**Hand-over after visit: door painting cell**

The customer builds finishing lines for door makers. He needs a six-axis painting robot on a two-station carousel, 60 a year. Today his clients spray by hand and the booth stands idle while doors are changed.

**Work**
- Doors lie flat, up to 820 x 2,030 x 40 mm and 800 N each. The top face and all four edges are sprayed.
- An operator changes one door while the other is sprayed. At least 2.5 m between the two doors keeps overspray off the fresh one.
- Doors are loaded by hand, with their underside 700 to 950 mm above the floor.
- An exchange takes at most 12 s. The door stops within 3 mm of its place.

**Room**
- The turning doors, and everything that stands on the floor, stay inside a clear circle of 5.6 m.
- The floor is flat concrete and may be drilled. Services come up from a floor duct.
- Total mass is at most 1.8 t, with one door on.

**Tool**
- The tool flange is ISO 9409-1-40-4-M6 and carries 20 kg.
- Operators bump into guns. 200 N on the flange, or sideways on the gun, must do no lasting damage.

**Surroundings**
- The paint is water-borne with some solvent, and lines are rinsed with water.
- The booth is zone 1. Equipment must suit II 2G IIB T3, and IP54 overall.
- The control cabinet is a separate order and stands outside the booth.

**Supply**
- 200 V three-phase, 4 kVA, for the arm. 400 V three-phase is there as well.
- Compressed air at 6 bar.

## Design

**Who stands in the middle**

The 2.5 m between doors settles the layout. A robot beside a turntable would stand outside the doors' sweep, which already takes most of the 5.6 m circle. The gap leaves the carousel's middle empty, so the robot goes there and the doors travel round it on a ring.

The sprayed door's middle lies 1,860 mm from the carousel's axis. Its outer corner is then √(2,270² + 1,075²) = 2,512 mm out, a sweep of 5.0 m. The inner long edges are 2 x 1,450 = 2,900 mm apart. I set axis 1 130 mm off centre toward the spray station, which brings the farthest corner to √(2,140² + 1,075²) = 2,395 mm. Links of 1,150 and 1,800 mm, with offsets of 145 at the shoulder and 200 at the elbow, reach 145 + 1,150 + √(1,800² + 200²) = 3,106 mm to the wrist centre. That leaves 0.7 m for the gun and its stand-off.

**A ring round a robot**

A centre pivot is impossible with a robot in its place. Rollers on a rail would collect paint and add play, so the ring turns on a four-point slewing bearing of 830 mm bore with teeth outside. A 0.75 kW worm gearmotor drives it through 23 and 176 teeth of module 6. At 22°/s, half a turn takes 8.2 s, plus 1.5 s for the ramps. Even 1,500 kg m² brought to 0.384 rad/s in 1.5 s asks only 384 N m of the 1,100 rated.

Backlash in the open mesh is 0.25 to 0.55 mm. At the door's outer corner that is at most 0.55 x 2,512 / 528 = 2.6 mm. It holds only if the centre distance does, so the bearing's dowel holes and the gearmotor's seat are cut in one set-up after welding.

The frame is laser-cut S235: a rolled drum of 940 mm, a 25 mm deck inside it on two ribs, a floor plate and four outriggers. Could it stand on its own weight? The shoulder's peak of 7.8 kN m, plus an 800 N door 1.2 m beyond the tipping line, makes 8.8 kN m. About 15.3 kN at 0.65 m resists with 9.9. That is too close, and ballast for a factor of 1.5 would take the total to 2.1 t, so sixteen M16 anchors hold the frame. Eight jack screws level it first.

Each door lies on three bars. If someone sets the whole 800 N on one bar's tip, 195 mm from its post, the 30 x 20 x 2 tube sees about 150 MPa of 235.

**The arm and its drives**

With the arm stretched level, I estimate links of 115, 45, 37 and 4 kg at 0.58, 1.25, 2.25 and 2.95 m from the shoulder, and 20 kg at 3.06 m. That is 2.7 kN m. A 4.4 kW motor on a 141:1 cycloidal reducer gives 3.1 rated and 7.8 peak. A balancer or parallel link would relieve it but take room from the backward swing, so I leave both out. With the housing's weight 0.1 m out, the elbow needs 9.81 x (45 x 0.1 + 37 x 1.1 + 4 x 1.8 + 20 x 1.91) = 0.89 kN m and has 1.07. Axis 1 carries no gravity moment; its 1.95 kN m rated and 4.9 peak accelerate the arm.

The wrist axes use small motors, toothed belts and strain-wave reducers, rated at 80, 44 and 21 N m. The bend and twist motors sit in the fork behind the wrist, which keeps the wrist slim. The roll shaft runs on the reducer's crossed rollers and a ball bearing 388 mm further forward. An estimated worst tilting moment of 1.5 kN m is thus 3.9 kN at each; with 1.4 kN across, the ball bearing sees 5.3.

Base, turret and lower arm are iron, where stiffness counts more than mass. Elbow housing, forearm tube and fork are A356-T6, because their weight loads the shoulder. At 60 a year, sand casting round cores gives closed, hollow links without hard tooling. It asks for 1.5° of draft and 3 mm of stock on machined faces. Both hubs of the lower arm are finished in one set-up, so that axes 2 and 3 stay parallel. Shafts are turned with ground seats.

**No spark in the booth**

Flameproof motors at the wrist would be too heavy. I pressurise every room of the arm that holds a motor, plug or board instead. The air passes all of them in one chain, from the base to the wrist and back to a monitor on the deck, so one flow switch and one pressure switch prove them all. The rooms hold an estimated 45 l; 25 l/min for 15 minutes changes that eight times. The carousel's gearmotor stands alone and is flameproof. Its encoder and the station sensors are intrinsically safe.

**Cables that turn with the arm**

The harness rises through axis 1 and twists over 516 mm. At 180° that is 349° a metre, against the torsion cable's 360. A swinging stop lever lets the turret pass 180° both ways and stops it at 183.5°. Round the elbow, single leads roll in a sheet trough, the thickest outermost at ten diameters. Paint and air lines run outside the links in a conduit, which goes under the antistatic cloth cover only from the elbow on.

**Putting it together**

The frame is welded, machined, levelled and anchored. Slewing bearing and gearmotor follow, and the mesh is gauged while it is open; then ring and carriers. The base, already joined to the turret, goes down through the ring with a 30 mm sidestep under the bearing. Lower arm, elbow, forearm tube and wrist follow as units, and the harness is laid in as they go on. Belts are changed under flat or domed covers. The wrist leads part at a plug, so a new roll belt passes over their loose end.

**Check against the brief**

- Door size and reach: met to the farthest corner. Within the controller's limits the wrist gets 2.9 m out from axis 1 at a height of 1.3 m, 0.5 m past that corner. Gun paths along all four edges, with the hose on, are to be tested.
- 800 N door: met, about 150 MPa in a bar beside its post, with the whole load on the bar's tip.
- Gap between doors: met, 2.9 m. Loading height: met, 810 mm, within 700 to 950.
- Exchange: to be tested, with the lock. The half turn takes 9.7 s by calculation, which leaves 2.3 s to lift the gun clear and to free and lock the ring.
- Stop within 3 mm: not met. The open mesh alone takes up to 2.6 mm at a corner, and an ordinary worm gear's play takes more than the 0.4 mm left, so before release the ring must be locked to the frame at each station and the stop tested.
- Circle of 5.6 m: met, 5.0 m.
- Mass: estimated at 1,565 kg with a door of 26 kg, and about 1,620 with one of 800 N, against 1,800 allowed; to be weighed.
- 20 kg: met on estimated masses, with some 340 N m left at the shoulder and 160 at the elbow for hose and cover, when the load's centre is 95 mm ahead of the flange. The wrist allows 39 N m about axis 5 and 19.6 about axis 6, so a full 20 kg must have its centre within 200 mm of the wrist's centre and 100 mm of axis 6. Straight ahead, that is 95 mm from the flange's face.
- Flange: met, with four M6 on a 40 mm circle, a 25 mm centring bore and a 6 mm pin.
- 200 N knock: on the gun's middle it puts 200 x 0.585 = 117 N m on axis 5, at its tip 200 x 0.673 = 135, and 200 x 0.262 = 52 on axis 6, above their peaks of 96 and 44. The wrist should give way and the controller stop the arm; this and the tool bracket, at an estimated 96 MPa of 195, are to be tested. With the brakes on, the wrist yields only once they slip, so the reducers' momentary torque limits must first be checked against these loads; if they are lower, the gun needs a breakaway mount. On the flange itself the knock puts only 200 x 0.105 = 21 N m on axis 5.
- Zone 1 marking and IP54: to be tested, by type test.
- 200 V, 4 kVA: to be tested. The motors' ratings add up to 9.4 kW, and the shoulder's 4.4 alone exceed the supply. Before release the spray cycle's power must be worked out, and the drives' speed and acceleration limited to suit.
- 400 V and air: met. The gearmotor's inverter takes the one, and gun, valves and purge regulator the other.
- Floor duct: met for the conduit and the carousel's four cables. The cables to the arm's two plugs and its purge air line aren't in the model yet, and their way up must be drawn.

Some limits rest on software. The arm can reach beyond the circle and over the loading station, and the lower arm would strike the ring if it leaned too far forward. The controller holds the shoulder to 80° forward, and narrows elbow, bend and twist for the hose. The cell's gates must be in the stop circuit, except that the loading gate must stop only the carousel, so that spraying goes on. Before release, safety-rated limits must keep arm and gun inside the circle and off the loading side, where an operator changes doors meanwhile, and the arm must stop if he steps across to the spray side. The model still has neither these safeguards nor the ring's lock. The stop lever is a last resort: struck at speed it bends and is renewed.

design.py (build123d, millimetres) builds the pieces and their assembly, and ends with product, the parts list, where each made piece names the folder of its shop programs. Its other words: bodies: what moves as one, the first standing still; joins: how the copies of a body hold; joints: a tree, each at 0 in the pose drawn; stops: copies that meet at the end of a range; couples: gears, screws, belts and cables; followers: pushed along until they touch; cables: drawn only; order: each copy with the way it comes from, and how far; show: about six seconds of the product at work; stands: false if it is held, hung or bolted down; mounted: what a wall, door or bench holds; pushed: stays until it is moved on; carries: the load of its use; yearly: how many are made in a year; spec: the ratings, loads, sizes and flows of such a product; drives: what moves each axis; tools: tool points with their payload. Part 1 of 6:

FILE: design.py
"""Six-axis door painting robot, standing in a two-station carousel."""

import functools
import math
from bisect import bisect
from itertools import accumulate
from typing import NamedTuple

from build123d import *


# ---------------------------------------------------------------- Axes
ROBOT_AT, DECK_TOP = -130, 320  # axis 1 stands off the carousel's axis, toward the spray station
SHOULDER = (145, 540)  # out from axis 1, up from the mounting face
ARM_LENGTH, ELBOW_OFFSET, FOREARM_LENGTH, FLANGE_REACH = 1150, 200, 1800, 105
POSE = dict(turn=21, shoulder=10, elbow=13.5, roll=-18, bend=68, twist=50)  # from the upright arm, level forearm and straight wrist
TRAVEL = dict(turn=(-180, 180), shoulder=(-90, 135), elbow=(-251, 160), roll=(-190, 190), bend=(-140, 140), twist=(-360, 360))

# ---------------------------------------------------------------- Shop standards
STOCK, LEAD, DRAFT, PLAY = 3, 0.5, 1.5, 0.05  # machining stock on castings, lead-in chamfer, pattern draft, running play a side
SLIP, TIGHT, FLOAT = 0.04, 0.09, 1  # a pilot under its seat, a pressed piece over it, room behind a bearing that must not locate
EDGE_BREAK = 0.3  # on the open cut edges of pieces that are too large to tumble; they are dressed by hand before welding and painting
BORED = 100  # the boring head's reach; a larger seat, or one on the gantry machine, is finish-milled to H7 and gauged, in the same set-up as the seat that it is in line with
MARK_WIDE, MARK_DEEP, MARK_PIN = 5, 3, 8  # at an axis's zero a setting plate drops into two notches, or a pin into two holes
ORING_CORD, GLAND_WIDE, GLAND_DEEP, ORING_LEAD = 3, 4, 2.4, 1  # squeezed by 20 percent, in a groove that is three quarters full
PITCH = {3: 0.5, 4: 0.7, 5: 0.8, 6: 1, 8: 1.25, 10: 1.5, 12: 1.75, 16: 2, 20: 2.5}
TAP_DRILL = {3: 2.5, 4: 3.3, 5: 4.2, 6: 5, 8: 6.8, 10: 8.5, 12: 10.2, 16: 14, 20: 17.5}
CLEAR = {3: 3.4, 4: 4.5, 5: 5.5, 6: 6.6, 8: 9, 10: 11, 12: 13.5, 16: 17.5, 20: 22}
CAP_HEAD = {3: (5.5, 2.5), 4: (7, 3), 5: (8.5, 4), 6: (10, 5), 8: (13, 6), 10: (16, 8), 12: (18, 10), 16: (24, 14), 20: (30, 17)}  # ISO 4762: head, key
ADD, CUT, KEEP = Mode.ADD, Mode.SUBTRACT, Mode.INTERSECT


# ---------------------------------------------------------------- Sketching
# A "way" is a signed axis. Across X a spot is (y, z), across Y (x, z), across Z (x, y).
def point(way, level, at=(0, 0)):
    across = list(at)
    across.insert("XYZ".index(way[-1]), level)
    return Vector(*across)


def sign(way):
    return -1 if way[0] == "-" else 1


def facing(way, level, at=(0, 0)):
    return Plane(point(way, level, at), x_dir=point(way, 0, (1, 0)), z_dir=point(way, sign(way)))


def seated(way, level, at=(0, 0)):
    return facing(way, level, at).location


def polar(r, angle, at=(0, 0)):
    return at[0] + r * math.cos(math.radians(angle)), at[1] + r * math.sin(math.radians(angle))


def circle_of(d, count, first=0, at=(0, 0)):
    return [polar(d / 2, first + 360 * k / count, at) for k in range(count)]


def corners(du, dv, at=(0, 0)):
    return [(at[0] + u * du, at[1] + v * dv) for u, v in ((-1, -1), (1, -1), (1, 1), (-1, 1))]


def span(u0, v0, u1, v1):
    return [(u0, v0), (u1, v0), (u1, v1), (u0, v1)]


def swung(spots, angle):
    return [polar(math.hypot(u, v), math.degrees(math.atan2(v, u)) + angle) for u, v in spots]


def inset(outline, by):
    """An anticlockwise outline, drawn in all round."""
    out = []
    for a, b, c in zip(outline[-1:] + outline, outline, outline[1:] + outline[:1]):
        m, n = (Vector(p[1] - q[1], q[0] - p[0]).normalized() for p, q in ((a, b), (b, c)))
        shift = (m + n) * (by / (1 + m.dot(n)))
        out.append((b[0] + shift.X, b[1] + shift.Y))
    return out


def figure(plane, spots, r=0):
    """A sketch through spots in the plane's own coordinates; a spot's third number is its corner radius."""
    with BuildSketch(plane) as sketch:
        with BuildLine():
            Polyline([spot[:2] for spot in spots], close=True)
        make_face()
        for spot in spots:
            if radius := spot[2] if len(spot) > 2 else r:
                fillet(sketch.vertices().sort_by_distance((*spot[:2], 0))[0], radius)
    return sketch.sketch


def outline_at(way, level, outline, r=0):
    plane = facing(way, level)
    return figure(plane, [(*tuple(plane.to_local_coords(point(way, level, spot[:2])))[:2], *spot[2:]) for spot in outline], r)


def slab(axis, start, end, outline, r=0, draft=0, mode=ADD):
    """Extrudes an outline from start to end; with draft it narrows toward end."""
    if draft:
        slim = inset([spot[:2] for spot in outline], abs(end - start) * math.tan(math.radians(draft)))
        far = [(*new, *old[2:]) for new, old in zip(slim, outline)]
        return loft([outline_at(axis, start, outline, r), outline_at(axis, end, far, r)], ruled=True, mode=mode)
    return extrude(outline_at(axis, start, outline, r), end - start, dir=point(axis, 1), mode=mode)


def turned(axis, section, at=(0, 0), mode=ADD):
    """Revolves a section of (radius, level) or (radius, level, corner radius) about the axis through at."""
    across, along = point(axis, 0, (1, 0)), point(axis, 1)
    plane = Plane(point(axis, 0, at), x_dir=across, z_dir=across.cross(along))
    return revolve(figure(plane, section), Axis(plane.origin, along), mode=mode)


def disc(axis, start, end, d, at=(0, 0), bore=0, mode=ADD):
    return turned(axis, span(bore / 2, start, d / 2, end), at, mode)


def stepped(start, steps, inward=False):
    """One side of a turned section along Z from steps of (diameter, level where it ends), with its outer corners chamfered."""
    line, out = [(steps[0][0] / 2 + (9 if inward else -9), start)], []
    for d, end in steps:
        line += [(d / 2, line[-1][1]), (d / 2, end)]
    line.append((line[-1][0] + (9 if inward else -9), line[-1][1]))
    for a, b, c in zip(line, line[1:], line[2:]):
        to_a, to_c = Vector(*a) - Vector(*b), Vector(*c) - Vector(*b)
        proud = (to_a.cross(to_c).Z > 0) == inward
        lead = min(LEAD, to_a.length / 2, to_c.length / 2)
        drilled = inward and b[0] < 10 and start < b[1] < steps[-1][1]
        out += [tuple(Vector(*b) + v.normalized() * lead)[:2] for v in (to_a, to_c)] if proud and not drilled else [b]
    return out


class Lathe(NamedTuple):
    """A turned shape along Z. Steps are (diameter, level where it ends)."""
    start: float
    outside: list
    inside: list = ()

    def outer(self):
        return stepped(self.start, self.outside)

    def inner(self):
        return stepped(self.start, self.inside, True) if self.inside else [(0, self.start), (0, self.outside[-1][1])]

    def build(self):
        turned("Z", self.outer() + self.inner()[::-1])


# ---------------------------------------------------------------- Machined features: way points out of the metal, level is the finished face
def plug(way, level, at, section):
    """The room that a round cut takes; section is (radius, depth below level)."""
    plane = facing(way, level, at)
    wire = Wire.make_polygon([plane.from_local_coords((r, 0, -depth)) for r, depth in [(0, section[0][1]), *section, (0, section[-1][1])]])
    return Solid.revolve(Face(wire), 360, Axis(plane.origin, plane.z_dir))


class Land(NamedTuple):
    """A round machined face."""
    way: str
    level: float
    d: float
    at: tuple = (0, 0)
    cored: float = 0
    stock: float = STOCK

    def room(self):
        return [plug(self.way, self.level, self.at, [(self.d / 2, -self.stock - 1), (self.d / 2, 0)])]


class Pad(NamedTuple):
    """A flat machined face within an outline."""
    way: str
    level: float
    outline: list
    r: float = 10.5
    stock: float = STOCK

    def room(self):
        return Solid.extrude(outline_at(self.way, self.level, self.outline, self.r).face(), point(self.way, sign(self.way) * (self.stock + 1))).solids()


class Spigot(NamedTuple):
    """A pilot that stands on a machined face of diameter outer."""
    way: str
    level: float
    d: float
    high: float
    outer: float
    at: tuple = (0, 0)

    def room(self):
        r, top = self.d / 2, -self.high
        blank = plug(self.way, self.level, self.at, [(self.outer / 2, top - STOCK - 1), (self.outer / 2, 0)])
        return blank.cut(plug(self.way, self.level, self.at, [(r - LEAD, top), (r, top + LEAD), (r, 1)])).solids()


class Bore(NamedTuple):
    """A seat with a flat floor and a lead-in; fit: bored to H7 where the boring head reaches, else finish-milled."""
    way: str
    level: float
    d: float
    depth: float
    at: tuple = (0, 0)
    cored: float = 0
    fit: bool = True
    lead: float = LEAD

    def room(self):
        r = self.d / 2
        return [plug(self.way, self.level, self.at, [(r + self.lead, 0), (r, self.lead), (r, self.depth)] if self.fit else [(r, 0), (r, self.depth)])]


class Gland(NamedTuple):
    """An O-ring's groove in a face; d is its middle."""
    way: str
    level: float
    d: float
    at: tuple = (0, 0)
    depth: float = GLAND_DEEP

    def room(self):
        outer, inner = (plug(self.way, self.level, self.at, [(r, 0), (r, self.depth)]) for r in ((self.d + GLAND_WIDE) / 2, (self.d - GLAND_WIDE) / 2))
        return outer.cut(inner).solids()


class Holes(NamedTuple):
    """kind: drill, sink (a counterbore), ream, or tap (d and depth are the thread's)."""
    way: str
    level: float
    spots: list
    d: float
    depth: float
    kind: str = "drill"
    fine: float = 0  # a fine thread's pitch
    passage: float = 0  # how far the tap drill goes on, if it opens a way

    def drilled(self):
        if self.kind == "tap":
            return self.d - self.fine if self.fine else TAP_DRILL[self.d], self.passage or self.depth + 3 * (self.fine or PITCH[self.d])
        return self.d - 0.2 * (self.kind == "ream"), self.depth

    def room(self):
        core, deep = self.drilled()
        section = [(self.d / 2, 0), (self.d / 2, self.depth)] + [(core / 2, self.depth), (core / 2, deep)] * (deep > self.depth)
        return [plug(self.way, self.level, spot, section) for spot in self.spots]


def tapped(way, level, spots, size, depth):
    return Holes(way, level, spots, size, depth, "tap")


def grease_ports(way, level, spots, passage):
    """For taper plugs M10 x 1; each chamber has one to fill it and one to vent it."""
    return Holes(way, level, spots, 10, 11, "tap", 1, passage)


def clear(way, level, spots, size, depth):
    return Holes(way, level, spots, CLEAR[size], depth)


def sunk(way, level, spots, size, sink, depth):
    """Counterbored holes for cap screws."""
    return [Holes(way, level, spots, CAP_HEAD[size][0] + 1, sink, "sink"), clear(way, level - sign(way) * sink, spots, size, depth - sink)]


def reamed(way, level, spots, d, depth):
    return Holes(way, level, spots, d, depth, "ream")


def dowel_holes(way, level, spots, size):
    """For half of a dowel of (diameter, length)."""
    return reamed(way, level, spots, size[0], size[1] / 2 + 2)


def zero_notch(way, level, start, end, depth=MARK_DEEP):
    """A slot between two spots that lie along one of the face's axes."""
    du, dv = (MARK_WIDE / 2 * (a == b) for a, b in zip(start, end))
    return Pad(way, level - sign(way) * depth, span(start[0] - du, start[1] - dv, end[0] + du, end[1] + dv), 2.1, depth)


def pilot(d):
    """A bought unit's h7 pilot."""
    return d - 0.02


def machine(*cuts):
    add([room for cut in cuts for room in cut.room()], mode=CUT)


def break_edges(faces):
    chamfer(faces.edges(), EDGE_BREAK)


def dressed(blank, across):
    """A flat blank with the edges of both its sides broken."""
    with BuildPart() as plate:
        add(blank)
        break_edges(plate.faces().filter_by(across))
    return plate.part


def bent_strip(axis, start, end, path, thickness, radius, mode=ADD):
    """Sheet that is folded square along path, its middle line; radius is the inside one."""
    ends = [(Vector(*a) - Vector(*b)).normalized() for a, b in ((path[0], path[1]), (path[-1], path[-2]))]
    sides = []
    for side in (1, -1):
        row = []
        for k, spot in enumerate(path):
            back = (Vector(*spot) - Vector(*path[k - 1])).normalized() if k else -ends[0]
            ahead = (Vector(*path[k + 1]) - Vector(*spot)).normalized() if k < len(path) - 1 else ends[1]
            m, n = Vector(-back.Y, back.X), Vector(-ahead.Y, ahead.X)
            moved, turn = Vector(*spot) + (m + n) * (side * thickness / 2 / (1 + m.dot(n))), back.cross(ahead).Z
            row.append((moved.X, moved.Y, 0 if abs(turn) < 1e-6 else radius + thickness * (turn * side < 0)))
        sides += row[::side]
    return slab(axis, start, end, sides, mode=mode)


# ---------------------------------------------------------------- Sculpted links
def section(z, y0, y1, half, n):
    """A link's outline across Z: y0 to y1 wide, half each way along X, as full as n (2 an ellipse, 6 nearly square), drafted from x = 0."""
    y, wide, edges = (y0 + y1) / 2, (y1 - y0) / 2, []
    for high in (half, -half):
        lean = math.tan(math.radians(DRAFT)) * half
        turns = [k * math.pi / 400 for k in range(401)]
        rise = [abs(math.sin(t)) ** (2 / n) if 0 < k < 400 else 0 for k, t in enumerate(turns)]
        fine = [Vector(high * r, y + (wide - lean * r) * math.copysign(abs(math.cos(t)) ** (2 / n), math.cos(t)), z) for t, r in zip(turns, rise)]
        run = [0, *accumulate((b - a).length for a, b in zip(fine, fine[1:]))]
        spots = [(bisect(run, s := run[-1] * k / 16) - 1, s) for k in range(1, 16)]
        points = [fine[0], *(fine[i] + (fine[i + 1] - fine[i]) * ((s - run[i]) / (run[i + 1] - run[i])) for i, s in spots), fine[-1]]
        ways = [Vector(way * high, -lean, 0).normalized() * (run[-1] / 16) for way in (1, -1)]
        edges.append(Edge.make_spline(points, ways, parameters=list(range(17)), scale=False))
    return Wire(edges)


def between(rows, count):
    """Rows at even steps of their first number, on curves that pass through the given ones and never overshoot them."""
    rates = [[(v - u) / (b[0] - a[0]) for u, v in zip(a, b)] for a, b in zip(rows, rows[1:])]
    slopes = [rates[0], *([2 * p * q / (p + q) if p * q > 0 else 0 for p, q in zip(a, b)] for a, b in zip(rates, rates[1:])), rates[-1]]
    for i in range(count):
        z = rows[0][0] + (rows[-1][0] - rows[0][0]) * i / (count - 1)
        k = min(bisect([row[0] for row in rows], z) - 1, len(rates) - 1)
        h = rows[k + 1][0] - rows[k][0]
        t = (z - rows[k][0]) / h
        yield [(1 + 2 * t) * (1 - t) ** 2 * a + t * (1 - t) ** 2 * h * p + t * t * (3 - 2 * t) * b + t * t * (t - 1) * h * q for a, b, p, q in zip(rows[k], rows[k + 1], slopes[k], slopes[k + 1])]


def flowing(rows, wall=0):
    """A smooth solid through rows of (z, y0, y1, half, n); with wall, the room inside."""
    return Solid.make_loft([section(z, y0 + wall, y1 - wall, half - wall, n) for z, y0, y1, half, n in between(rows, 28)])


# ---------------------------------------------------------------- Gears
def half_tooth(module, teeth, r, backlash):
    """Half the angle that a 20 degree involute tooth takes at radius r."""
    pitch, pressure = module * teeth / 2, math.radians(20)
    angle = math.acos(min(1, pitch * math.cos(pressure) / r))
    return (math.pi * module / 2 - backlash) / 2 / pitch + math.tan(pressure) - pressure - math.tan(angle) + angle


def spur_teeth(module, teeth, backlash, start, end):
    """Trims the blank to involute teeth between two levels; a tooth points along +X."""
    pitch = module * teeth / 2
    root, tip = pitch - 1.25 * module, pitch + module
    foot = max(root, pitch * math.cos(math.radians(20)))
    radii = [foot + (tip + 0.1 - foot) * (k / 4) ** 1.5 for k in range(5)]
    flanks = [[polar(r, 180 / teeth + side * (180 / teeth - math.degrees(half_tooth(module, teeth, r, backlash)))) for r in radii] for side in (-1, 1)]
    floor = [tuple(v * root / foot for v in flank[0]) for flank in flanks]
    with BuildSketch(Plane.XY.offset(start)) as gaps:
        with BuildSketch(mode=Mode.PRIVATE) as gap:
            with BuildLine():
                for flank, low in zip(flanks, floor):
                    Spline(flank)
                    if foot > root:
                        Line(low, flank[0])
                ThreePointArc(floor[0], polar(root, 180 / teeth), floor[1])
                Polyline(flanks[0][-1], polar(tip + module, 180 / teeth), flanks[1][-1])
            make_face()
            if foot > root:
                fillet(gap.vertices().sort_by_distance((0, 0, 0))[:2], 0.47 * module)
        with PolarLocations(0, teeth):
            add(gap.sketch_local)
    extrude(gaps.sketch, end - start, dir=(0, 0, 1), mode=CUT)


# ================================================================ Bought drives
class Servo(NamedTuple):
    """An AC servo motor with its flange on z = 0, its shaft toward -Z and its plugs or outlets toward +X."""
    name: str
    square: float
    pilot: float
    circle: float
    screw: int
    flange: float
    length: float
    shaft: float
    reach: float
    kg: float
    ribbed: bool = False
    boot: str = ""  # the way that its power plug's angled boot looks
    purged: str = ""  # the way that its two purge ports look, if it stands outside the pressurised links

    def spots(self, at=(0, 0)):
        return circle_of(self.circle, 4, 45, at)

    def levels(self):
        """Where the windings' case and the brake end."""
        return round(self.length * 0.58), round(self.length * 0.85)

    def plugs(self):
        """The mouths of the power and the encoder plug; on a small frame, the middles of the outlets of its flying leads."""
        case, brake = self.levels()
        spots = ((self.square / 2 + 26, 0), (self.square * 0.27 + 34, 0)) if self.square > 60 else ((33.5, 9), (33.5, -7))
        return (*spots[0], (case + brake) / 2), (*spots[1], (brake + self.length) / 2)

    def boot_mouth(self):
        return Vector(*self.plugs()[0]) + Vector(BOOT_BEND, 0, 0) + point(self.boot, sign(self.boot) * (BOOT_BEND + BOOT_TAIL))

    def ports(self):
        """The purge air passes the whole case, between a port behind the flange and one in the encoder's cap."""
        faces = ((self.square / 2 - 1, self.flange + 28, self.square / 4), (round(self.square * 0.27) + 1, self.plugs()[1][2], 16))
        return [Holes(self.purged, sign(self.purged) * r, [(0, z)], PORT_THREAD, PORT_STUD + 2, "tap", 1, passage) for r, z, passage in faces] if self.purged else []


PURGED_CASE = ", case and plugs sealed for pressurising, with two purge ports, Ex pxb IIB T3"
TURN_SERVO = Servo("AC servo motor 200 V 2.9 kW to 4500 rpm with 24 V brake and absolute encoder" + PURGED_CASE, 180, 114.3, 200, 12, 18, 205, 35, 60, 18, boot="+Z", purged="+Y")
SHOULDER_SERVO = Servo("AC servo motor 200 V 4.4 kW to 4500 rpm with 24 V brake and absolute encoder" + PURGED_CASE, 180, 114.3, 200, 12, 18, 245, 35, 60, 25, True, purged="+Y")
ELBOW_SERVO = Servo("AC servo motor 200 V 1.3 kW to 5000 rpm with 24 V brake and absolute encoder" + PURGED_CASE, 130, 110, 145, 8, 12, 205, 22, 50, 9, boot="-Y", purged="-Y")
ROLL_SERVO = Servo("AC servo motor 200 V 400 W to 6000 rpm with 24 V brake, absolute encoder and flying leads", 60, 50, 70, 5, 8, 138, 14, 22, 1.8)
WRIST_SERVO = Servo("AC servo motor 200 V 200 W to 6000 rpm with 24 V brake, absolute encoder and flying leads", 60, 50, 70, 5, 8, 108, 14, 22, 1.4)
KEYS = {10: (3, 1.2), 14: (5, 2), 22: (6, 2.5), 28: (8, 3), 35: (10, 3), 40: (6, 1.5)}  # shaft: a DIN 6885 key's width, and how far it stands out; the hollow 40 has a low one
KEY_START, OUTLET = 10, 6  # from a large motor's shaft end to its hub's keyway; half the size of a lead's outlet
BOOT_D, BOOT_BEND, BOOT_TAIL, BRAKE_PLUG = 28, 16, 6, (25, -82, 158)  # the last is the mouth of the elbow motor's brake plug
PURGE_TUBE, PURGE_BORE, PORT_THREAD, PORT_STUD, PORT_BOSS = 8, 6, 10, 7, 18


def servo_holes(motor):
    """The large frames are screwed on from behind, the small ones from the front."""
    return clear("+Z", motor.flange, motor.spots(), motor.screw, motor.flange) if motor.square > 60 else tapped("-Z", 0, motor.spots(), motor.screw, motor.flange)


def shaft_end(motor):
    return tapped("-Z", -motor.reach, [(0, 0)], 8, 20)


def keyway(d, start, end, play=0.05, mode=CUT):
    """A key or its way along +X of a shaft on Z."""
    width, out = KEYS[d]
    slab("Z", start, end, span(0, -(width + play) / 2, d / 2 + out + 6 * play, (width + play) / 2), mode=mode)


def servo_seam(half, r, level):
    with BuildPart() as seam:
        slab("Z", level, level + 1.5, corners(half + 1, half + 1))
        slab("Z", level, level + 1.5, corners(half - 1, half - 1), r=r - 1, mode=CUT)
    return seam.part


def air_way(motor):
    """The purge air's way past windings, brake and encoder, drawn as one channel"""
    (case, brake), rear = motor.levels(), motor.ports()[1]
    bore, cap = motor.square / 4, abs(rear.level) - rear.passage
    inner = [(bore, motor.flange), (bore, case), (cap, brake), (cap, rear.spots[0][1])]
    outline = inner + [(r + PURGE_BORE, z) for r, z in inner[::-1]]
    slab("X", -PURGE_BORE / 2, PURGE_BORE / 2, [(sign(motor.purged) * r, z) for r, z in outline], mode=CUT)


def purge_port(motor, k):
    port = motor.ports()[k]
    disc("Y", port.level - sign(port.way) * port.depth, port.level, PORT_BOSS, port.spots[0])
    machine(port)
    air_way(motor)


@functools.cache
def make_servo_stator(motor):
    half, (case, _) = motor.square / 2, motor.levels()
    with BuildPart() as stator:
        slab("Z", 0, motor.flange, corners(half, half), r=half / 7)
        disc("Z", -3, 0, pilot(motor.pilot))
        slab("Z", motor.flange, case, corners(half - 1, half - 1), r=half / 4)
        if motor.square > 60:
            machine(Holes("+Z", case, circle_of(motor.circle + 20, 4, 45), 2.6 * motor.screw + 16, case - motor.flange, "sink"))
            for level in (motor.flange + 14, case - 12):  # the seams of its end shields
                add(servo_seam(half - 1, half / 4, level), mode=CUT)
        if motor.ribbed:
            with Locations((0, 0, (case + motor.flange) / 2 + 6)), PolarLocations(half, 4), GridLocations(0, 11, 1, 9):
                Box(14, 5, case - motor.flange - 10, mode=CUT)
        turned("Z", [(0, -3), (motor.shaft / 2 + PLAY, -3), (motor.shaft / 2 + PLAY, motor.flange), (half / 2 + 1, motor.flange), (half / 2 + 1, case), (0, case)], mode=CUT)
        machine(servo_holes(motor))
        if motor.purged:
            purge_port(motor, 0)
    return stator.part


def outlet(spot):
    slab("X", 0, spot[0] + 4, corners(OUTLET, OUTLET, spot[1:]), r=2)


def plug_boot(motor):
    start, way = Vector(*motor.plugs()[0]), point(motor.boot, sign(motor.boot))
    with BuildPart() as boot:
        with BuildSketch(Plane(start, z_dir=(1, 0, 0))):
            Circle(BOOT_D / 2)
        revolve(axis=Axis(start + way * BOOT_BEND, Vector(1, 0, 0).cross(way)), revolution_arc=90)
        with BuildSketch(Plane(motor.boot_mouth(), z_dir=-way)):
            Circle(BOOT_D / 2)
        extrude(amount=BOOT_TAIL)
    return boot.part


@functools.cache
def make_servo_brake(motor):
    half, (case, brake), (mouth, _) = motor.square / 2, motor.levels(), motor.plugs()
    with BuildPart() as part:
        turned("Z", [(0, case), (half * 0.92, case), (half * 0.92, brake, half / 9), (0, brake)])
        if motor.square > 60:
            slab("X", 0, mouth[0] - 14, corners(half * 0.3, (brake - case) * 0.4, mouth[1:]), r=2)
            disc("X", 0, mouth[0], (brake - case) * 0.6, mouth[1:])
            disc("X", mouth[0] - 10, mouth[0] - 2, (brake - case) * 0.6 + 5, mouth[1:])  # coupling nut
            with Locations(*[point("X", mouth[0] - 13, spot) for spot in corners(half * 0.3 - 4, (brake - case) * 0.4 - 4, mouth[1:])]):  # the socket's screws
                Cylinder(2.5, 2, rotation=(0, 90, 0))
            if motor.boot:
                add(plug_boot(motor))
            if motor is ELBOW_SERVO:
                turned("Y", [(0, 0), (10, 0), (10, BRAKE_PLUG[1] + 14), (7, BRAKE_PLUG[1] + 12), (6, BRAKE_PLUG[1]), (0, BRAKE_PLUG[1])], BRAKE_PLUG[::2])
            with Locations((0, 0, brake + 2)), PolarLocations(half * 0.7, 4, 45):  # the heads of its tie screws
                Cylinder(half / 15, 4)
        else:
            outlet(mouth)
        disc("Z", case, brake, motor.shaft + 2 * PLAY, mode=CUT)
        if motor.purged:
            air_way(motor)
    return part.part


@functools.cache
def make_servo_encoder(motor):
    (_, brake), (_, mouth) = motor.levels(), motor.plugs()
    with BuildPart() as part:
        turned("Z", [(0, brake), (motor.square * 0.27, brake), (motor.square * 0.27, motor.length, motor.square / 30), (0, motor.length)])
        if motor.square > 60:
            disc("X", 0, mouth[0], (motor.length - brake) * 0.6, mouth[1:])
            disc("X", mouth[0] - 16, mouth[0] - 6, (motor.length - brake) * 0.6 + 4, mouth[1:])  # coupling nut
            with Locations((0, 0, motor.length + 1)), PolarLocations(motor.square * 0.2, 4, 45):  # the cap's screws
                Cylinder(3, 2)
        else:
            outlet(mouth)
        disc("Z", brake, brake + 9, motor.shaft + 2, mode=CUT)
        if motor.purged:
            purge_port(motor, 1)
    return part.part


@functools.cache
def make_servo_rotor(motor):
    case, brake = motor.levels()
    with BuildPart() as rotor:
        Lathe(-motor.reach, [(motor.shaft - 0.02, motor.flange + PLAY), (motor.square / 2, case - PLAY), (motor.shaft, brake + 8)]).build()
        if motor.square > 60:
            keyway(motor.shaft, -motor.reach + KEY_START + 2, -motor.reach + KEY_START + 34, 0, ADD)
            machine(shaft_end(motor))
        else:
            keyway(motor.shaft, -motor.reach + 1, -6, 0, ADD)
    return rotor.part


class Cycloidal(NamedTuple):
    """A cycloidal reducer with its output face on z = 0 and its input toward +Z."""
    name: str
    ratio: float
    output: float
    body: float
    flange: float
    pilot: float
    levels: tuple  # the flange's two faces, and the far end
    bore: float
    case_screws: tuple  # circle, count, size
    output_screws: tuple
    dowel: tuple  # diameter, length
    grease_way: float  # its distance from the axis; it runs through the carrier's plates and both discs
    kg: float

    def case_spots(self, at=(0, 0)):
        return circle_of(*self.case_screws[:2], 180 / self.case_screws[1], at)

    def output_spots(self, at=(0, 0)):
        return circle_of(*self.output_screws[:2], 15, at)

    def output_holes(self):
        return tapped("-Z", 0, self.output_spots(), self.output_screws[2], 24)

    def dowel_spot(self, at=(0, 0)):
        return polar(self.output_screws[0] / 2, 0, at)

    def races(self):
        return 14, self.levels[2] - 20

    def discs(self):
        return 34, (self.levels[2] + 10) / 2 + 0.5

    def ring_level(self):
        return self.levels[1] + 8

    def ring_bore(self):
        return self.pilot - 2 * GLAND_DEEP


TURN_REDUCER = Cycloidal("hollow cycloidal reducer 1960 Nm 35:1 with main bearings", 35, 250, 300, 340, 280, (102, 127, 145), 76, (320, 16, 12), (190, 12, 16), (10, 24), 52, 55)
SHOULDER_REDUCER = Cycloidal("cycloidal reducer 3136 Nm 141:1 with main bearings", 141, 200, 262, 310, 262, (48, 75, 98), 37, (288, 16, 12), (160, 12, 16), (10, 24), 52, 40)
ELBOW_REDUCER = Cycloidal("cycloidal reducer 1078 Nm 161:1 with main bearings", 161, 150, 200, 244, 200, (36, 58, 76), 28, (224, 12, 10), (116, 12, 12), (8, 20), 40, 17)
RACE_HIGH, CAP_HIGH, GREASE_WAY = 14, 7, 8


def posts(unit):
    return circle_of((unit.output + unit.bore) / 2, 6), (unit.output - unit.bore) / 7


@functools.cache
def make_cycloidal_case(unit):
    (low, high, top), r, (first, second) = unit.levels, unit.output / 2, unit.races()
    with BuildPart() as case:
        Lathe(10, [(unit.body, low), (unit.flange, high), (pilot(unit.pilot), top)],
              [(unit.output + 1, first), (unit.output + 20, first + RACE_HIGH), (unit.output + 6, second), (unit.output + 20, second + RACE_HIGH), (unit.output + 1, top)]).build()
        disc("Z", unit.ring_level() - GLAND_WIDE / 2, unit.ring_level() + GLAND_WIDE / 2, unit.pilot + 2, bore=unit.pilot - 2 * GLAND_DEEP, mode=CUT)
        machine(clear("-Z", low, unit.case_spots(), unit.case_screws[2], high - low))
    return case.part


@functools.cache
def make_cycloidal_carrier(unit):
    top, (first, second), (spots, post) = unit.levels[2], unit.races(), posts(unit)
    neck = unit.output - 16 - 2 * PLAY
    with BuildPart() as carrier:
        Lathe(0, [(pilot(unit.output), first - PLAY), (neck, unit.discs()[0] - 1)], [(unit.bore, unit.discs()[0] - 1)]).build()
        Lathe(second - 3, [(neck, second + RACE_HIGH + PLAY), (unit.output, top)], [(unit.bore, top)]).build()
        with Locations(*[(*spot, top / 2 + 5) for spot in spots]):
            Cylinder(post / 2, top - 50)
        if unit is TURN_REDUCER:
            disc("Z", top - 20 - PLAY, top, SLEEVE_D + 2 * PLAY, mode=CUT)
            disc("Z", top - 20 - PLAY, top - 14 + PLAY, SLEEVE_D + 8 + 2 * PLAY, mode=CUT)
        machine(unit.output_holes(), dowel_holes("-Z", 0, [unit.dowel_spot()], unit.dowel), Holes("-Z", 0, [(0, unit.grease_way)], GREASE_WAY, unit.discs()[0]),
                Holes("+Z", top, [(0, unit.grease_way + 16 * (unit is TURN_REDUCER))], GREASE_WAY, top - second + 3))
    return carrier.part


@functools.cache
def make_cycloidal_bearing(unit):
    with BuildPart() as bearing:
        disc("Z", 0, RACE_HIGH, unit.output + 20, bore=unit.output - 16)
    return bearing.part


@functools.cache
def make_cycloidal_disc(unit):
    (low, high), (spots, post) = unit.discs(), posts(unit)
    with BuildPart() as part:
        disc("Z", 0, high - low - 1, unit.output + 2, at=(1.5, 0), bore=unit.bore + 6)
        machine(Holes("+Z", high - low, spots, post, high - low, "sink"), Holes("+Z", high - low, circle_of(2 * unit.grease_way, 2, 90), GREASE_WAY + 4, high - low))
    return part.part


class InputGear(NamedTuple):
    """A reducer's input gear, in its motor's coordinates."""
    motor: Servo
    hub: float
    shank: float
    tip: float
    screw: int  # length of the M8 that holds it


SHOULDER_INPUT = InputGear(SHOULDER_SERVO, 55, 36, -135, 80)
ELBOW_INPUT = InputGear(ELBOW_SERVO, 40, 26, -125, 80)
INPUT_SINK = 10


def make_input_gear(gear):
    motor = gear.motor
    with BuildPart() as part:
        Lathe(gear.tip, [(gear.shank, -motor.reach - 10), (gear.hub, -10)], [(14, gear.tip + INPUT_SINK), (CLEAR[8], -motor.reach), (motor.shaft, -10)]).build()
        keyway(motor.shaft, -motor.reach + KEY_START, -10)
    return part.part


SLEEVE_D, SLEEVE_TOP, SLEEVE_SPOTS = 110, 153, circle_of(94, 6)
SLEEVE_HOLES = tapped("+Z", SLEEVE_TOP, SLEEVE_SPOTS, 6, 14)


def make_turn_input():
    top = TURN_REDUCER.levels[2]
    with BuildPart() as sleeve:
        Lathe(top - 20, [(SLEEVE_D + 8, top - 14), (pilot(SLEEVE_D), SLEEVE_TOP)], [(TURN_REDUCER.bore, SLEEVE_TOP)]).build()
        machine(SLEEVE_HOLES)
    return sleeve.part


class StrainWave(NamedTuple):
    """A strain-wave unit on a crossed roller bearing, with its output face on z = 0 and its input toward +Z."""
    name: str
    ratio: float
    output: float
    body: float
    flange: float
    levels: tuple  # where the case begins, the flange's two faces, where the case ends
    shaft: tuple  # diameter, bore, shoulder, end
    case_screws: tuple  # circle, count, size, angle of the first
    output_spots: tuple
    kg: float
    output_screw: int = 5

    def case_spots(self, at=(0, 0)):
        return circle_of(*self.case_screws[:2], self.case_screws[3], at)

    def output_holes(self):
        return tapped("-Z", 0, self.output_spots, self.output_screw, self.levels[0] - 1)

    def output_bore(self):
        return self.shaft[1] + 12 if self.shaft[1] else 16


ROLL_REDUCER = StrainWave("hollow strain wave reducer size 32 50:1", 50, 100, 110, 142, (11, 20, 32, 60), (40, 30, 73, 87), (128, 12, 5, 15), tuple(circle_of(87, 12)), 3.2)
BEND_REDUCER = StrainWave("strain wave reducer size 20 80:1", 80, 64, 70, 90, (12, 38, 44, 44), (10, 0, 46, 60), (81, 8, 4, 0), tuple(circle_of(52, 6)[1:]), 1.0, 6)  # the belt's strands run between its screws
TWIST_REDUCER = StrainWave("strain wave reducer size 17 50:1", 50, 50, 60, 79, (8, 11, 19, 47), (10, 0, 48.5, 75), (70, 8, 3, 22.5), tuple(circle_of(38, 4, 90)[:3]), 0.7)
TOOL_PIN, BEND_PIN, BEND_DOWEL = [(20, 0)], (0, 26), (6, 16)
ROLL_RACE, ROLL_RACE_LEVELS = (84, 102), (13, 20)  # the crossed rollers of reducer 4, the rear one of the forearm's two bearings: bore, outside


@functools.cache
def make_wave_case(unit):
    (start, low, high, top), neck = unit.levels, unit.output - 10
    with BuildPart() as case:
        Lathe(start, [(pilot(unit.body), low), (pilot(unit.flange), high)] + [(pilot(unit.body), top)] * (top > high),
              [(neck + 2 * PLAY, start + 4), (neck + 6 + 2 * PLAY, start + 9), (neck + 0.6, top - 6), (unit.shaft[0] + 2 * PLAY, top)]).build()
        machine(clear("-Z", low, unit.case_spots(), unit.case_screws[2], high - low))
        if unit is ROLL_REDUCER:
            disc("Z", *ROLL_RACE_LEVELS, ROLL_RACE[1], mode=CUT)
    return case.part


def make_roll_bearing():
    with BuildPart() as bearing:
        disc("Z", *ROLL_RACE_LEVELS, ROLL_RACE[1], bore=ROLL_RACE[0])
    return bearing.part


@functools.cache
def make_wave_flexspline(unit):
    (start, _, _, top), neck = unit.levels, unit.output - 10
    with BuildPart() as cup:
        Lathe(0, [(pilot(unit.output), start - 0.5), (neck, start + 4 + PLAY), (neck + 6, start + 9 - PLAY), (neck, top - 7)], [(unit.output_bore(), start + 10), (neck - 3, top - 7)]).build()
        machine(unit.output_holes())
        if unit is ROLL_REDUCER:
            disc("Z", ROLL_RACE_LEVELS[0] - PLAY, ROLL_RACE_LEVELS[1] + PLAY, ROLL_RACE[1], bore=ROLL_RACE[0] - 2 * PLAY, mode=CUT)
        if unit is TWIST_REDUCER:
            machine(Holes("-Z", 0, TOOL_PIN, 6, 5, "sink"))
        if unit is BEND_REDUCER:
            machine(dowel_holes("-Z", 0, [BEND_PIN], BEND_DOWEL))
    return cup.part


@functools.cache
def make_wave_generator(unit):
    top, (d, bore, shoulder, end) = unit.levels[3], unit.shaft
    with BuildPart() as part:
        Lathe(top - 15, [(unit.output - 14, top - 6 - PLAY), (d - 0.02, top + PLAY), (d + 4, shoulder), (d - 0.02, end)], [(bore, end)] * bool(bore)).build()
        keyway(d, end - 12, end - 2, 0, ADD)
        if bore:
            disc("Z", end - 12, end - 2, bore, mode=CUT)
    return part.part


# Ball bearings and lip seals: bore, outside, width
PINION_BEARING, FRONT_BEARING, TRUNNION_BEARING, MITRE_BEARING = (55, 90, 18), (65, 100, 18), (55, 72, 9), (10, 22, 6)
TUBE_SEAL, SHOULDER_SEAL, ELBOW_SEAL, ROLL_SEAL, TWIST_SEAL = (70, 90, 10), (55, 78, 9), (40, 72, 7), (80, 100, 10), (50, 62, 7)
BEND_SEAL, TRUNNION_SEAL = (70, 85, 8), (55, 63, 5)


@functools.cache
def make_bearing_ring(size, outer):
    bore, outside, width = size
    split = bore + (outside - bore) * 0.32
    with BuildPart() as ring:
        if outer:
            disc("Z", 0, width, outside, bore=split + PLAY)
        else:
            disc("Z", 0, width, split, bore=bore)
    return ring.part


def make_lip_seal(size):
    """Its open side, on z = 0, looks at the grease."""
    bore, outside, width = size
    back = min(2, width / 3)
    with BuildPart() as seal:
        turned("Z", [(outside / 2, 0), (outside / 2, width), (bore / 2 + 0.5, width), (bore / 2, width - 1), (bore / 2, back), (bore / 2 + 1.5, back), (bore / 2 + 1.5, width - back), (outside / 2 - back, width - back), (outside / 2 - back, 0)])
    return seal.part


def make_o_ring(bore):
    with BuildPart() as ring:
        Torus((bore + ORING_CORD) / 2, ORING_CORD / 2)
    return ring.part


def make_sealing_cap(unit):
    """Shuts the bore of a reducer's output, which would drain its grease into the arm."""
    with BuildPart() as cap:
        disc("Z", 0, CAP_HIGH, unit.bore)
        disc("Z", 2, CAP_HIGH, unit.bore - 4, mode=CUT)
    return cap.part


@functools.cache
def make_cap_screw(d, length):
    head, key = CAP_HEAD[d]
    tip = min(0.12 * d, 0.6)
    with BuildPart() as screw:
        turned("Z", [(0, -length), (d / 2 - tip, -length), (d / 2, tip - length), (d / 2, 0), (head / 2, 0), (head / 2, 0.9 * d), (head / 2 - 0.1 * d, d), (0, d)])
        slab("Z", 0.45 * d, d, circle_of(key / math.cos(math.pi / 6), 6), mode=CUT)
    return screw.part


@functools.cache
def make_set_screw(length):
    with BuildPart() as screw:
        turned("Z", [(0, -length), (1.5, -length), (2, 0.5 - length), (2, 0), (0, 0)])
        slab("Z", -2.3, 0, circle_of(2.3, 6), mode=CUT)
    return screw.part


def make_grease_plug():
    with BuildPart() as part:
        disc("Z", -8, 0, 10)
        slab("Z", 0, 5, circle_of(8.1, 6))
    return part.part


def make_dowel(size):
    d, length = size
    with BuildPart() as dowel:
        disc("Z", 0, length, d)
        chamfer(dowel.faces().filter_by(Axis.Z).edges(), d / 10)
    return dowel.part


# Beside a pilot a pin only clocks the joint. Its head bears on two lands, so its hole may lie 0.14 nearer to the pilot or further off (0.11 for a pin of 8)
DIAMOND_LAND, DIAMOND_PLAY = 1.6, 0.05


def make_diamond_pin(size, high=0):
    """Its round shank is pressed in below z = 0, with X toward the pilot; the head is half of its length, unless high says otherwise."""
    d, length = size
    head, high, lead = (d - DIAMOND_PLAY) / 2, high or length / 2, d / 10
    land = (DIAMOND_LAND / 2, math.sqrt(head ** 2 - (DIAMOND_LAND / 2) ** 2))
    with BuildPart() as pin:
        turned("Z", [(0, high - length), (d / 2 - lead, high - length), (d / 2, high - length + lead), (d / 2, 0), (head, 0), (head, high - lead), (head - lead, high), (0, high)])
        for side in (1, -1):
            flank = [(0.4 * d, 0), land, (land[0], d), (d, d)]
            slab("Z", 0, high, [(side * x, y) for x, y in flank + [(x, -y) for x, y in flank[:0:-1]]], mode=CUT)
    return pin.part


# ================================================================ Bought parts of the wiring
LUG_THICK, LUG_LONG, EARTH_WIRE, BOND_WIRE = 1.5, 22, 7, 4  # the wires have 10 and 4 mm2


def lug_mouth(wire):
    return LUG_LONG, 0, (wire + 1) / 2


def make_ring_lug(wire):
    with BuildPart() as lug:
        slab("Z", 0, LUG_THICK, span(-6, -6, 12, 6), r=5)
        disc("X", 9, LUG_LONG, wire + 1, lug_mouth(wire)[1:])
        machine(clear("+Z", LUG_THICK, [(0, 0)], 6, LUG_THICK))
    return lug.part


class Entry(NamedTuple):
    """A split cable seal. It is closed round its leads and pressed into a bore, where it shuts the wall and grips each of them."""
    d: float
    leads: dict  # diameter, and place in the seal
    vents: tuple = ()  # likewise, of holes that stay open for the purge air

    def holes(self):
        return [Holes("+Z", 2 * ENTRY_RIM, [at], d, ENTRY_LONG + 2 * ENTRY_RIM) for d, at in (*self.leads.values(), *self.vents)]


ENTRY_LONG, ENTRY_RIM, ENTRY_GRIP = 12, 4, 0.6
TURRET_ENTRY = Entry(62, {"arm power": (20, (3, -16)), "arm signal": (12, (-16, -13)), "shoulder power": (16, (3, 17)), "shoulder encoder": (6, (19, 15)),
                          "turn power": (14, (15, 1)), "turn encoder": (6, (-16, 12)), "earth": (EARTH_WIRE, (-21, 0)), "purge feed": (PURGE_TUBE, (20, -13)), "purge return": (PURGE_TUBE, (-10, 22))})
ARM_ENTRY = Entry(50, {"arm power": (20, (-7, 0)), "arm signal": (12, (11, 0)), "purge feed": (PURGE_TUBE, (5, -10)), "purge return": (PURGE_TUBE, (5, 10))})
LOOP_LEADS = {"elbow power": (8, (9, 0)), "twist power": (7, (6, 7)), "bend power": (7, (0.5, 0)), "roll power": (7, (6, -7)), "wrist earth": (BOND_WIRE, (0.5, 5.5)), "housing earth": (BOND_WIRE, (0.5, -5.5)),
              "elbow brake": (5, (0.5, -10)), "elbow encoder": (5, (-10, -2.5)), "roll encoder": (5, (-5.5, 0)), "twist encoder": (5, (-10, 2.5)), "bend encoder": (5, (0.5, 10)),
              "purge feed": (PURGE_TUBE, (-5.4, 7.1)), "purge return": (PURGE_TUBE, (-5.4, -7.1))}  # as they lie in their clamps
LOOP_ENTRY = Entry(44, {name: (d, (1.4 * u, 1.4 * v)) for name, (d, (u, v)) in LOOP_LEADS.items()})
ELBOW_ENTRY = Entry(36, {"elbow power": (8, (8, -4)), "elbow brake": (5, (-1, 8)), "elbow encoder": (5, (-8, -4))})
WRIST_ENTRY = Entry(62, {"bend power": (7, (0, -21)), "twist power": (7, (0, -10)), "twist encoder": (5, (0, 0)), "bend encoder": (5, (0, 9)), "wrist earth": (BOND_WIRE, (0, 18)),
                         "purge feed": (PURGE_TUBE, (10, 21))}, ((14, (-17, 0)),))


def make_entry_seal(entry):
    with BuildPart() as seal:
        Lathe(-ENTRY_LONG, [(entry.d + ENTRY_GRIP, 0), (entry.d + 2 * ENTRY_RIM, ENTRY_RIM)]).build()
        machine(*entry.holes())
    return seal.part


CONDUIT, CONDUIT_HOLE, LEAD_CLAMP, LOOP_CLAMP = 32, 34, 20, 26  # every clamp and holder of the conduit has a rib that engages its corrugation

HOLDER_SCREWS, HOLDER_LONG = [(0, -32), (0, 32)], 34


def clamp_eye(bore):
    """The eye's middle: from the screw, above the seat."""
    return bore / 2 + 15, bore / 2 + 4


def make_cable_clamp(bore):
    reach, high = clamp_eye(bore)
    with BuildPart() as clamp:
        slab("Z", 0, 3, span(-9, -9, reach, 9))
        disc("Y", -9, 9, 2 * high - 1, (reach, high), bore)
        machine(clear("+Z", 3, [(0, 0)], 6, 3))
    return clamp.part


def make_conduit_holder():
    with BuildPart() as holder:
        slab("Z", 0, 4, corners(23, 40), r=12)
        turned("Z", [(0, 4), (21, 4), (21, HOLDER_LONG - 14), (23, HOLDER_LONG - 14), (23, HOLDER_LONG, 3), (0, HOLDER_LONG)])
        disc("Z", 0, HOLDER_LONG, CONDUIT, mode=CUT)
        machine(clear("+Z", 4, HOLDER_SCREWS, 5, 4))
    return holder.part


TWIN_HIGH, TWIN_SCREWS = 35, [(-27, 0), (27, 0)]


def make_harness_clamp():
    """Its two halves, and the slit insert that the screws draw onto harnesses and purge tubes, are drawn as one"""
    with BuildPart() as clamp:
        slab("Z", 0, TWIN_HIGH, corners(35, 12), r=4)
        for d, (x, below) in ARM_ENTRY.leads.values():
            disc("Y", -12, 12, d, (x, TWIN_HIGH / 2 - below), mode=CUT)
        machine(clear("+Z", TWIN_HIGH, TWIN_SCREWS, 6, TWIN_HIGH))
    return clamp.part


TIE_THICK, TIE_WIDE, TIE_PINCH = 1.2, 5, 0.3  # a tie is drawn so far into the leads' jackets
SHOULDER_BUNDLE, ELBOW_BUNDLE = (22, 16), (14, 12)  # each bundle's height and width


def make_cable_tie(bundle):
    long, wide = (size - 2 * TIE_PINCH for size in bundle)
    with BuildPart() as tie:
        with BuildSketch(Plane.XY.offset(-TIE_WIDE / 2)):
            SlotOverall(long + 2 * TIE_THICK, wide + 2 * TIE_THICK)
            with Locations((long / 2 + 2, 0)):
                Rectangle(4, 6)
            SlotOverall(long, wide, mode=CUT)
        extrude(amount=TIE_WIDE)
    return tie.part


LEAD_PLUG, PEG = (17, 7, 13), (5, 6)  # half its length and width, its height; the peg's diameter and length


def peg_holes(way, level, spots):
    return Holes(way, level, spots, PEG[0], PEG[1] + 0.5)


def make_lead_plug():
    """A plug in its socket, along X."""
    long, wide, high = LEAD_PLUG
    with BuildPart() as pair:
        slab("Z", 0, high, span(-long, -wide, 5, wide), r=1)
        slab("X", 5, long, corners(wide - 1, high / 2 - 1, (0, high / 2)), r=1)
        slab("Z", high - 1, high + 2, span(-2, -2.5, 12, 2.5))  # latch
        disc("Z", -PEG[1], 0, PEG[0])
    return pair.part


WRIST_PLUG_SIZE, WRIST_PEGS = (20, 12, 26), [(-10, 0), (10, 0)]  # half its length and width, its height


def make_wrist_plug():
    """A plug in its socket, along X."""
    long, wide, high = WRIST_PLUG_SIZE
    with BuildPart() as pair:
        slab("Z", 0, high, span(-13, -wide, long, wide), r=1)
        slab("X", -long, -13, corners(wide - 1, high / 2 - 1, (0, high / 2)), r=1)
        slab("Z", high - 1, high + 2, span(-18, -4, -2, 4))  # latch
        for spot in WRIST_PEGS:
            disc("Z", -PEG[1], 0, PEG[0], spot)
    return pair.part


# ================================================================ Bought parts of the purge
PURGE_MOUTH = (22, 0, 13)
MONITOR_HALF, MONITOR_HIGH, MONITOR_SCREWS, MONITOR_PEGS = 38, 80, [(-51, 0), (51, 0)], [(-26, 20), (26, 20)]
MONITOR_INLET, MONITOR_GLAND = (24, MONITOR_HALF + 14, 54), (MONITOR_HALF + 16, 24, 54)


def make_purge_elbow():
    reach, _, high = PURGE_MOUTH
    with BuildPart() as fitting:
        disc("Z", -PORT_STUD, 0, PORT_THREAD)
        slab("Z", 0, 5, circle_of(16.2, 6))
        turned("Z", [(0, 5), (6.8, 5), (6.8, high + 7, 3), (0, high + 7)])
        disc("X", 0, reach, 13, (0, high))
        disc("Z", -PORT_STUD, high + PURGE_BORE / 2 + 0.5, PURGE_BORE + 0.5, mode=CUT)
        disc("X", 0, reach, PURGE_BORE, (0, high), mode=CUT)
    return fitting.part


def make_purge_monitor():
    """The spent air passes its pressure switch and its flow switch, and leaves by an orifice and a spark barrier on the lid."""
    (x, mouth, level), lid = MONITOR_INLET, MONITOR_HIGH - 12
    with BuildPart() as unit:
        slab("Z", 0, 4, corners(MONITOR_SCREWS[1][0] + 8, 10), r=6)
        slab("Z", 0, lid, corners(MONITOR_HALF, MONITOR_HALF), r=6)
        slab("Z", lid, MONITOR_HIGH, corners(MONITOR_HALF + 1, MONITOR_HALF + 1), r=7)
        for spot in MONITOR_PEGS:
            disc("Z", -PEG[1], 0, PEG[0] - 0.3, spot)
        chamfer(unit.faces().group_by(Axis.Z)[0].edges(), LEAD)
        slab("X", 0, MONITOR_GLAND[0], circle_of(18, 6, 0, MONITOR_GLAND[1:]))
        disc("Y", 0, mouth, 14, (x, level))
        disc("Z", MONITOR_HIGH, MONITOR_HIGH + 18, 20, (x, 0))
        disc("Y", -PURGE_BORE, mouth, PURGE_BORE, (x, level), mode=CUT)
        disc("Z", level, MONITOR_HIGH + 18, 5, (x, 0), mode=CUT)
        machine(clear("+Z", 4, MONITOR_SCREWS, 5, 4))
    return unit.part


# ================================================================ Base
FOOT_HIGH, FOOT_SPOTS = 30, corners(215, 160) + corners(155, 198)
FOOT_SIDE = [(-245, -230), (-122, -230), (-92, -204), (92, -204), (122, -230), (245, -230)]
DRUM_HIGH, DRUM_R, DRUM_INSIDE, BASE_FLOOR = 225, 194, 175, (80, 110)
BOX_BACK, BOX_HALF, BOX_HIGH = -380, 122, 197
DRUM_BOSS, DRUM_RIB_ANGLE = (-88, 172), 42
TURN_OUTPUT = 105  # level of reducer 1's output face
LEVER_AT, LEVER_LEVEL, LEVER_LONG, LEVER_THICK = (-335, 0), 202, 132, 15
LEVER_LUG, LEVER_SWING = (-272, 76), 22.3
PLATE_MIDDLE, PLATE_THICK = 99, 4
PLATE_SPOTS = [(y, PLATE_MIDDLE + z) for y in (-105, 0, 105) for z in (-83, 0, 83) if y or z]
TUBE_SEAT, SEAT_GLAND = 72, Gland("+Z", TURN_OUTPUT, 130)
# Reducer 1 is greased from below: from a nipple on the connector plate into a sump, up through carrier and discs, and out at the turret's plugs
SUMP, SUMP_PORT, RISER_SCREWS = (116, 4), polar(53, 225), [(0, -51), (0, 51)]
BASE_EARTH, BASE_EARTH_LEVEL = (-352, 88), BOX_HIGH + 3
FOOT_DOWEL, FOOT_DOWELS = (12, 30), [(200, 205), (-200, -205)]
RATING_AT, RATING_PLATE = (-318, 108), (38, 46, 1)  # half its width and height, its thickness


@functools.cache
def base_outside():
    with BuildPart() as base:
        slab("Z", -STOCK, FOOT_HIGH, FOOT_SIDE + [(-x, -y) for x, y in FOOT_SIDE], r=32, draft=DRAFT)
        turned("Z", [(0, 20), (DRUM_R + 8, 20), (DRUM_R + 8, FOOT_HIGH - 1), (DRUM_R, FOOT_HIGH + 5, 10), (DRUM_R - 6, DRUM_HIGH, 4), (0, DRUM_HIGH)])
        slab("Z", -STOCK, BOX_HIGH, span(BOX_BACK - STOCK - 6, -BOX_HALF - 3, -100, BOX_HALF + 3), r=12, draft=DRAFT)
        slab("X", BOX_BACK - 20, BOX_BACK - STOCK, span(-150, -10, 150, DRUM_HIGH), mode=CUT)
        for side in (1, -1):
            slab("Z", 20, 172, corners(30, 24, (DRUM_BOSS[0], side * DRUM_BOSS[1])), r=10, draft=2)
            slab("Z", 20, 198, swung(span(170, -13, 218, 13), side * DRUM_RIB_ANGLE), r=5, draft=2)
            slab("Z", BOX_HIGH - 5, DRUM_HIGH - 1, corners(27, 28, (LEVER_LUG[0], side * LEVER_LUG[1])), r=8, draft=8)  # lugs that stop the lever
        turned("Z", [(0, BOX_HIGH - 5), (26, BOX_HIGH - 5), (24, LEVER_LEVEL + STOCK), (0, LEVER_LEVEL + STOCK)], LEVER_AT)
        turned("Z", [(0, BOX_HIGH - 5), (10, BOX_HIGH - 5), (9, BASE_EARTH_LEVEL + STOCK), (0, BASE_EARTH_LEVEL + STOCK)], BASE_EARTH)
    return base.part


@functools.cache
def base_room():
    """The cored room."""
    low, high = BASE_FLOOR[0] - STOCK, BASE_FLOOR[1] + STOCK
    with BuildPart() as room:
        slab("X", BOX_BACK + 14, -150, span(-BOX_HALF + 13, 12, BOX_HALF - 13, BOX_HIGH - 13), r=12)
        disc("Z", 0, DRUM_HIGH, 2 * DRUM_R - 2, mode=CUT)
        slab("X", BOX_BACK - 40, BOX_BACK + 20, corners(95, 73, (0, PLATE_MIDDLE)), r=10)
        slab("X", -220, -140, span(-70, 16, 70, 68), r=12)
        turned("Z", [(0, -30), (DRUM_INSIDE + 3, -30), (DRUM_INSIDE + 3, low, 10), (TUBE_SEAT / 2 - 4, low), (TUBE_SEAT / 2 - 4, high),
                     (DRUM_INSIDE, high, 10), (DRUM_INSIDE, DRUM_HIGH + 30), (0, DRUM_HIGH + 30)])
    return room.part


BASE_CUTS = [
    Pad("-Z", 0, span(BOX_BACK - 25, -250, 265, 250)),
    Land("-Z", BASE_FLOOR[0], 226, cored=TUBE_SEAT - 8),
    Land("+Z", BASE_FLOOR[1], 270, cored=TUBE_SEAT - 8),
    Bore("+Z", BASE_FLOOR[1], TURN_REDUCER.output, BASE_FLOOR[1] - TURN_OUTPUT, cored=TUBE_SEAT - 8),
    Bore("+Z", TURN_OUTPUT, *SUMP, cored=TUBE_SEAT - 8, fit=False),
    Bore("+Z", TURN_OUTPUT - SUMP[1], TUBE_SEAT, TURN_OUTPUT - SUMP[1] - BASE_FLOOR[0] + 1, cored=TUBE_SEAT - 8),
    grease_ports("-Z", BASE_FLOOR[0], [SUMP_PORT], TURN_OUTPUT - SUMP[1] - BASE_FLOOR[0] + 1),
    tapped("-Z", BASE_FLOOR[0], RISER_SCREWS, 6, 11),
    SEAT_GLAND,
    clear("+Z", TURN_OUTPUT, TURN_REDUCER.output_spots(), 16, TURN_OUTPUT - BASE_FLOOR[0]),
    Holes("+Z", FOOT_HIGH + 1, FOOT_SPOTS, 36, 3, "sink"),
    clear("-Z", 0, FOOT_SPOTS, 20, FOOT_HIGH + 1),
    dowel_holes("-Z", 0, FOOT_DOWELS, FOOT_DOWEL),
    dowel_holes("+Z", TURN_OUTPUT, [TURN_REDUCER.dowel_spot()], TURN_REDUCER.dowel),
    zero_notch("+Z", DRUM_HIGH - 1, LEVER_LUG, (LEVER_LUG[0] + 30, LEVER_LUG[1])),
    Land("+Z", LEVER_LEVEL, 56, LEVER_AT),
    tapped("+Z", LEVER_LEVEL, [LEVER_AT], 12, 22),
    Land("+Z", BASE_EARTH_LEVEL, 26, BASE_EARTH),
    tapped("+Z", BASE_EARTH_LEVEL, [BASE_EARTH], 6, 12),
    Pad("-X", BOX_BACK, span(-BOX_HALF - 16, -16, BOX_HALF + 16, BOX_HIGH + 14)),
    tapped("-X", BOX_BACK, PLATE_SPOTS, 5, 10),
]


def make_base():
    with BuildPart() as base:
        add(base_outside())
        add(base_room(), mode=CUT)
        machine(*BASE_CUTS)
    return base.part


def make_rating_plate():
    with BuildPart() as plate:
        slab("Z", 0, RATING_PLATE[2], corners(*RATING_PLATE[:2]), r=3)
    return plate.part


# The lever swings aside ahead of the turret's dog and lands on a lug, which stops axis 1 at 183.5 degrees either way.
# There dog and lever overlap by 20 mm, and the drive's peak of 21 kN bends the lever with 136 MPa.
# The controller's limit and the brakes stop the moving arm. The lever is the last stop behind them: struck at speed it bends, and is renewed.
LEVER_BUSH = Lathe(0, [(21.7, LEVER_THICK + 0.5), (34, LEVER_THICK + 5)], [(CLEAR[12], LEVER_THICK + 5)])
LEVER_EYE = Holes("+Z", LEVER_THICK, [(0, 0)], 22, LEVER_THICK)


def make_stop_lever():
    with BuildPart() as lever:
        slab("Z", 0, LEVER_THICK, [(0, -15), (LEVER_LONG, -14, 6), (LEVER_LONG, 14, 6), (0, 15)])
        disc("Z", 0, LEVER_THICK, 48)
        machine(LEVER_EYE)
    return lever.part


def make_lever_bush():
    with BuildPart() as bush:
        LEVER_BUSH.build()
    return bush.part


# Pressed into the base's floor; it keeps the harness out of the reducer's grease
TUBE_BORE, TUBE_LONG = 62, 218
CABLE_TUBE = Lathe(-4, [(78, 0), (TUBE_SEAT + TIGHT, 20), (TUBE_SEAL[0], TUBE_LONG)], [(TUBE_BORE, TUBE_LONG)])


def make_cable_tube():
    with BuildPart() as tube:
        CABLE_TUBE.build()
    return tube.part


RISER_FLANGE, RISER_GRIP, ELBOW_MOUTH = (-7, CABLE_TUBE.start), 12, (18, 0, 13)
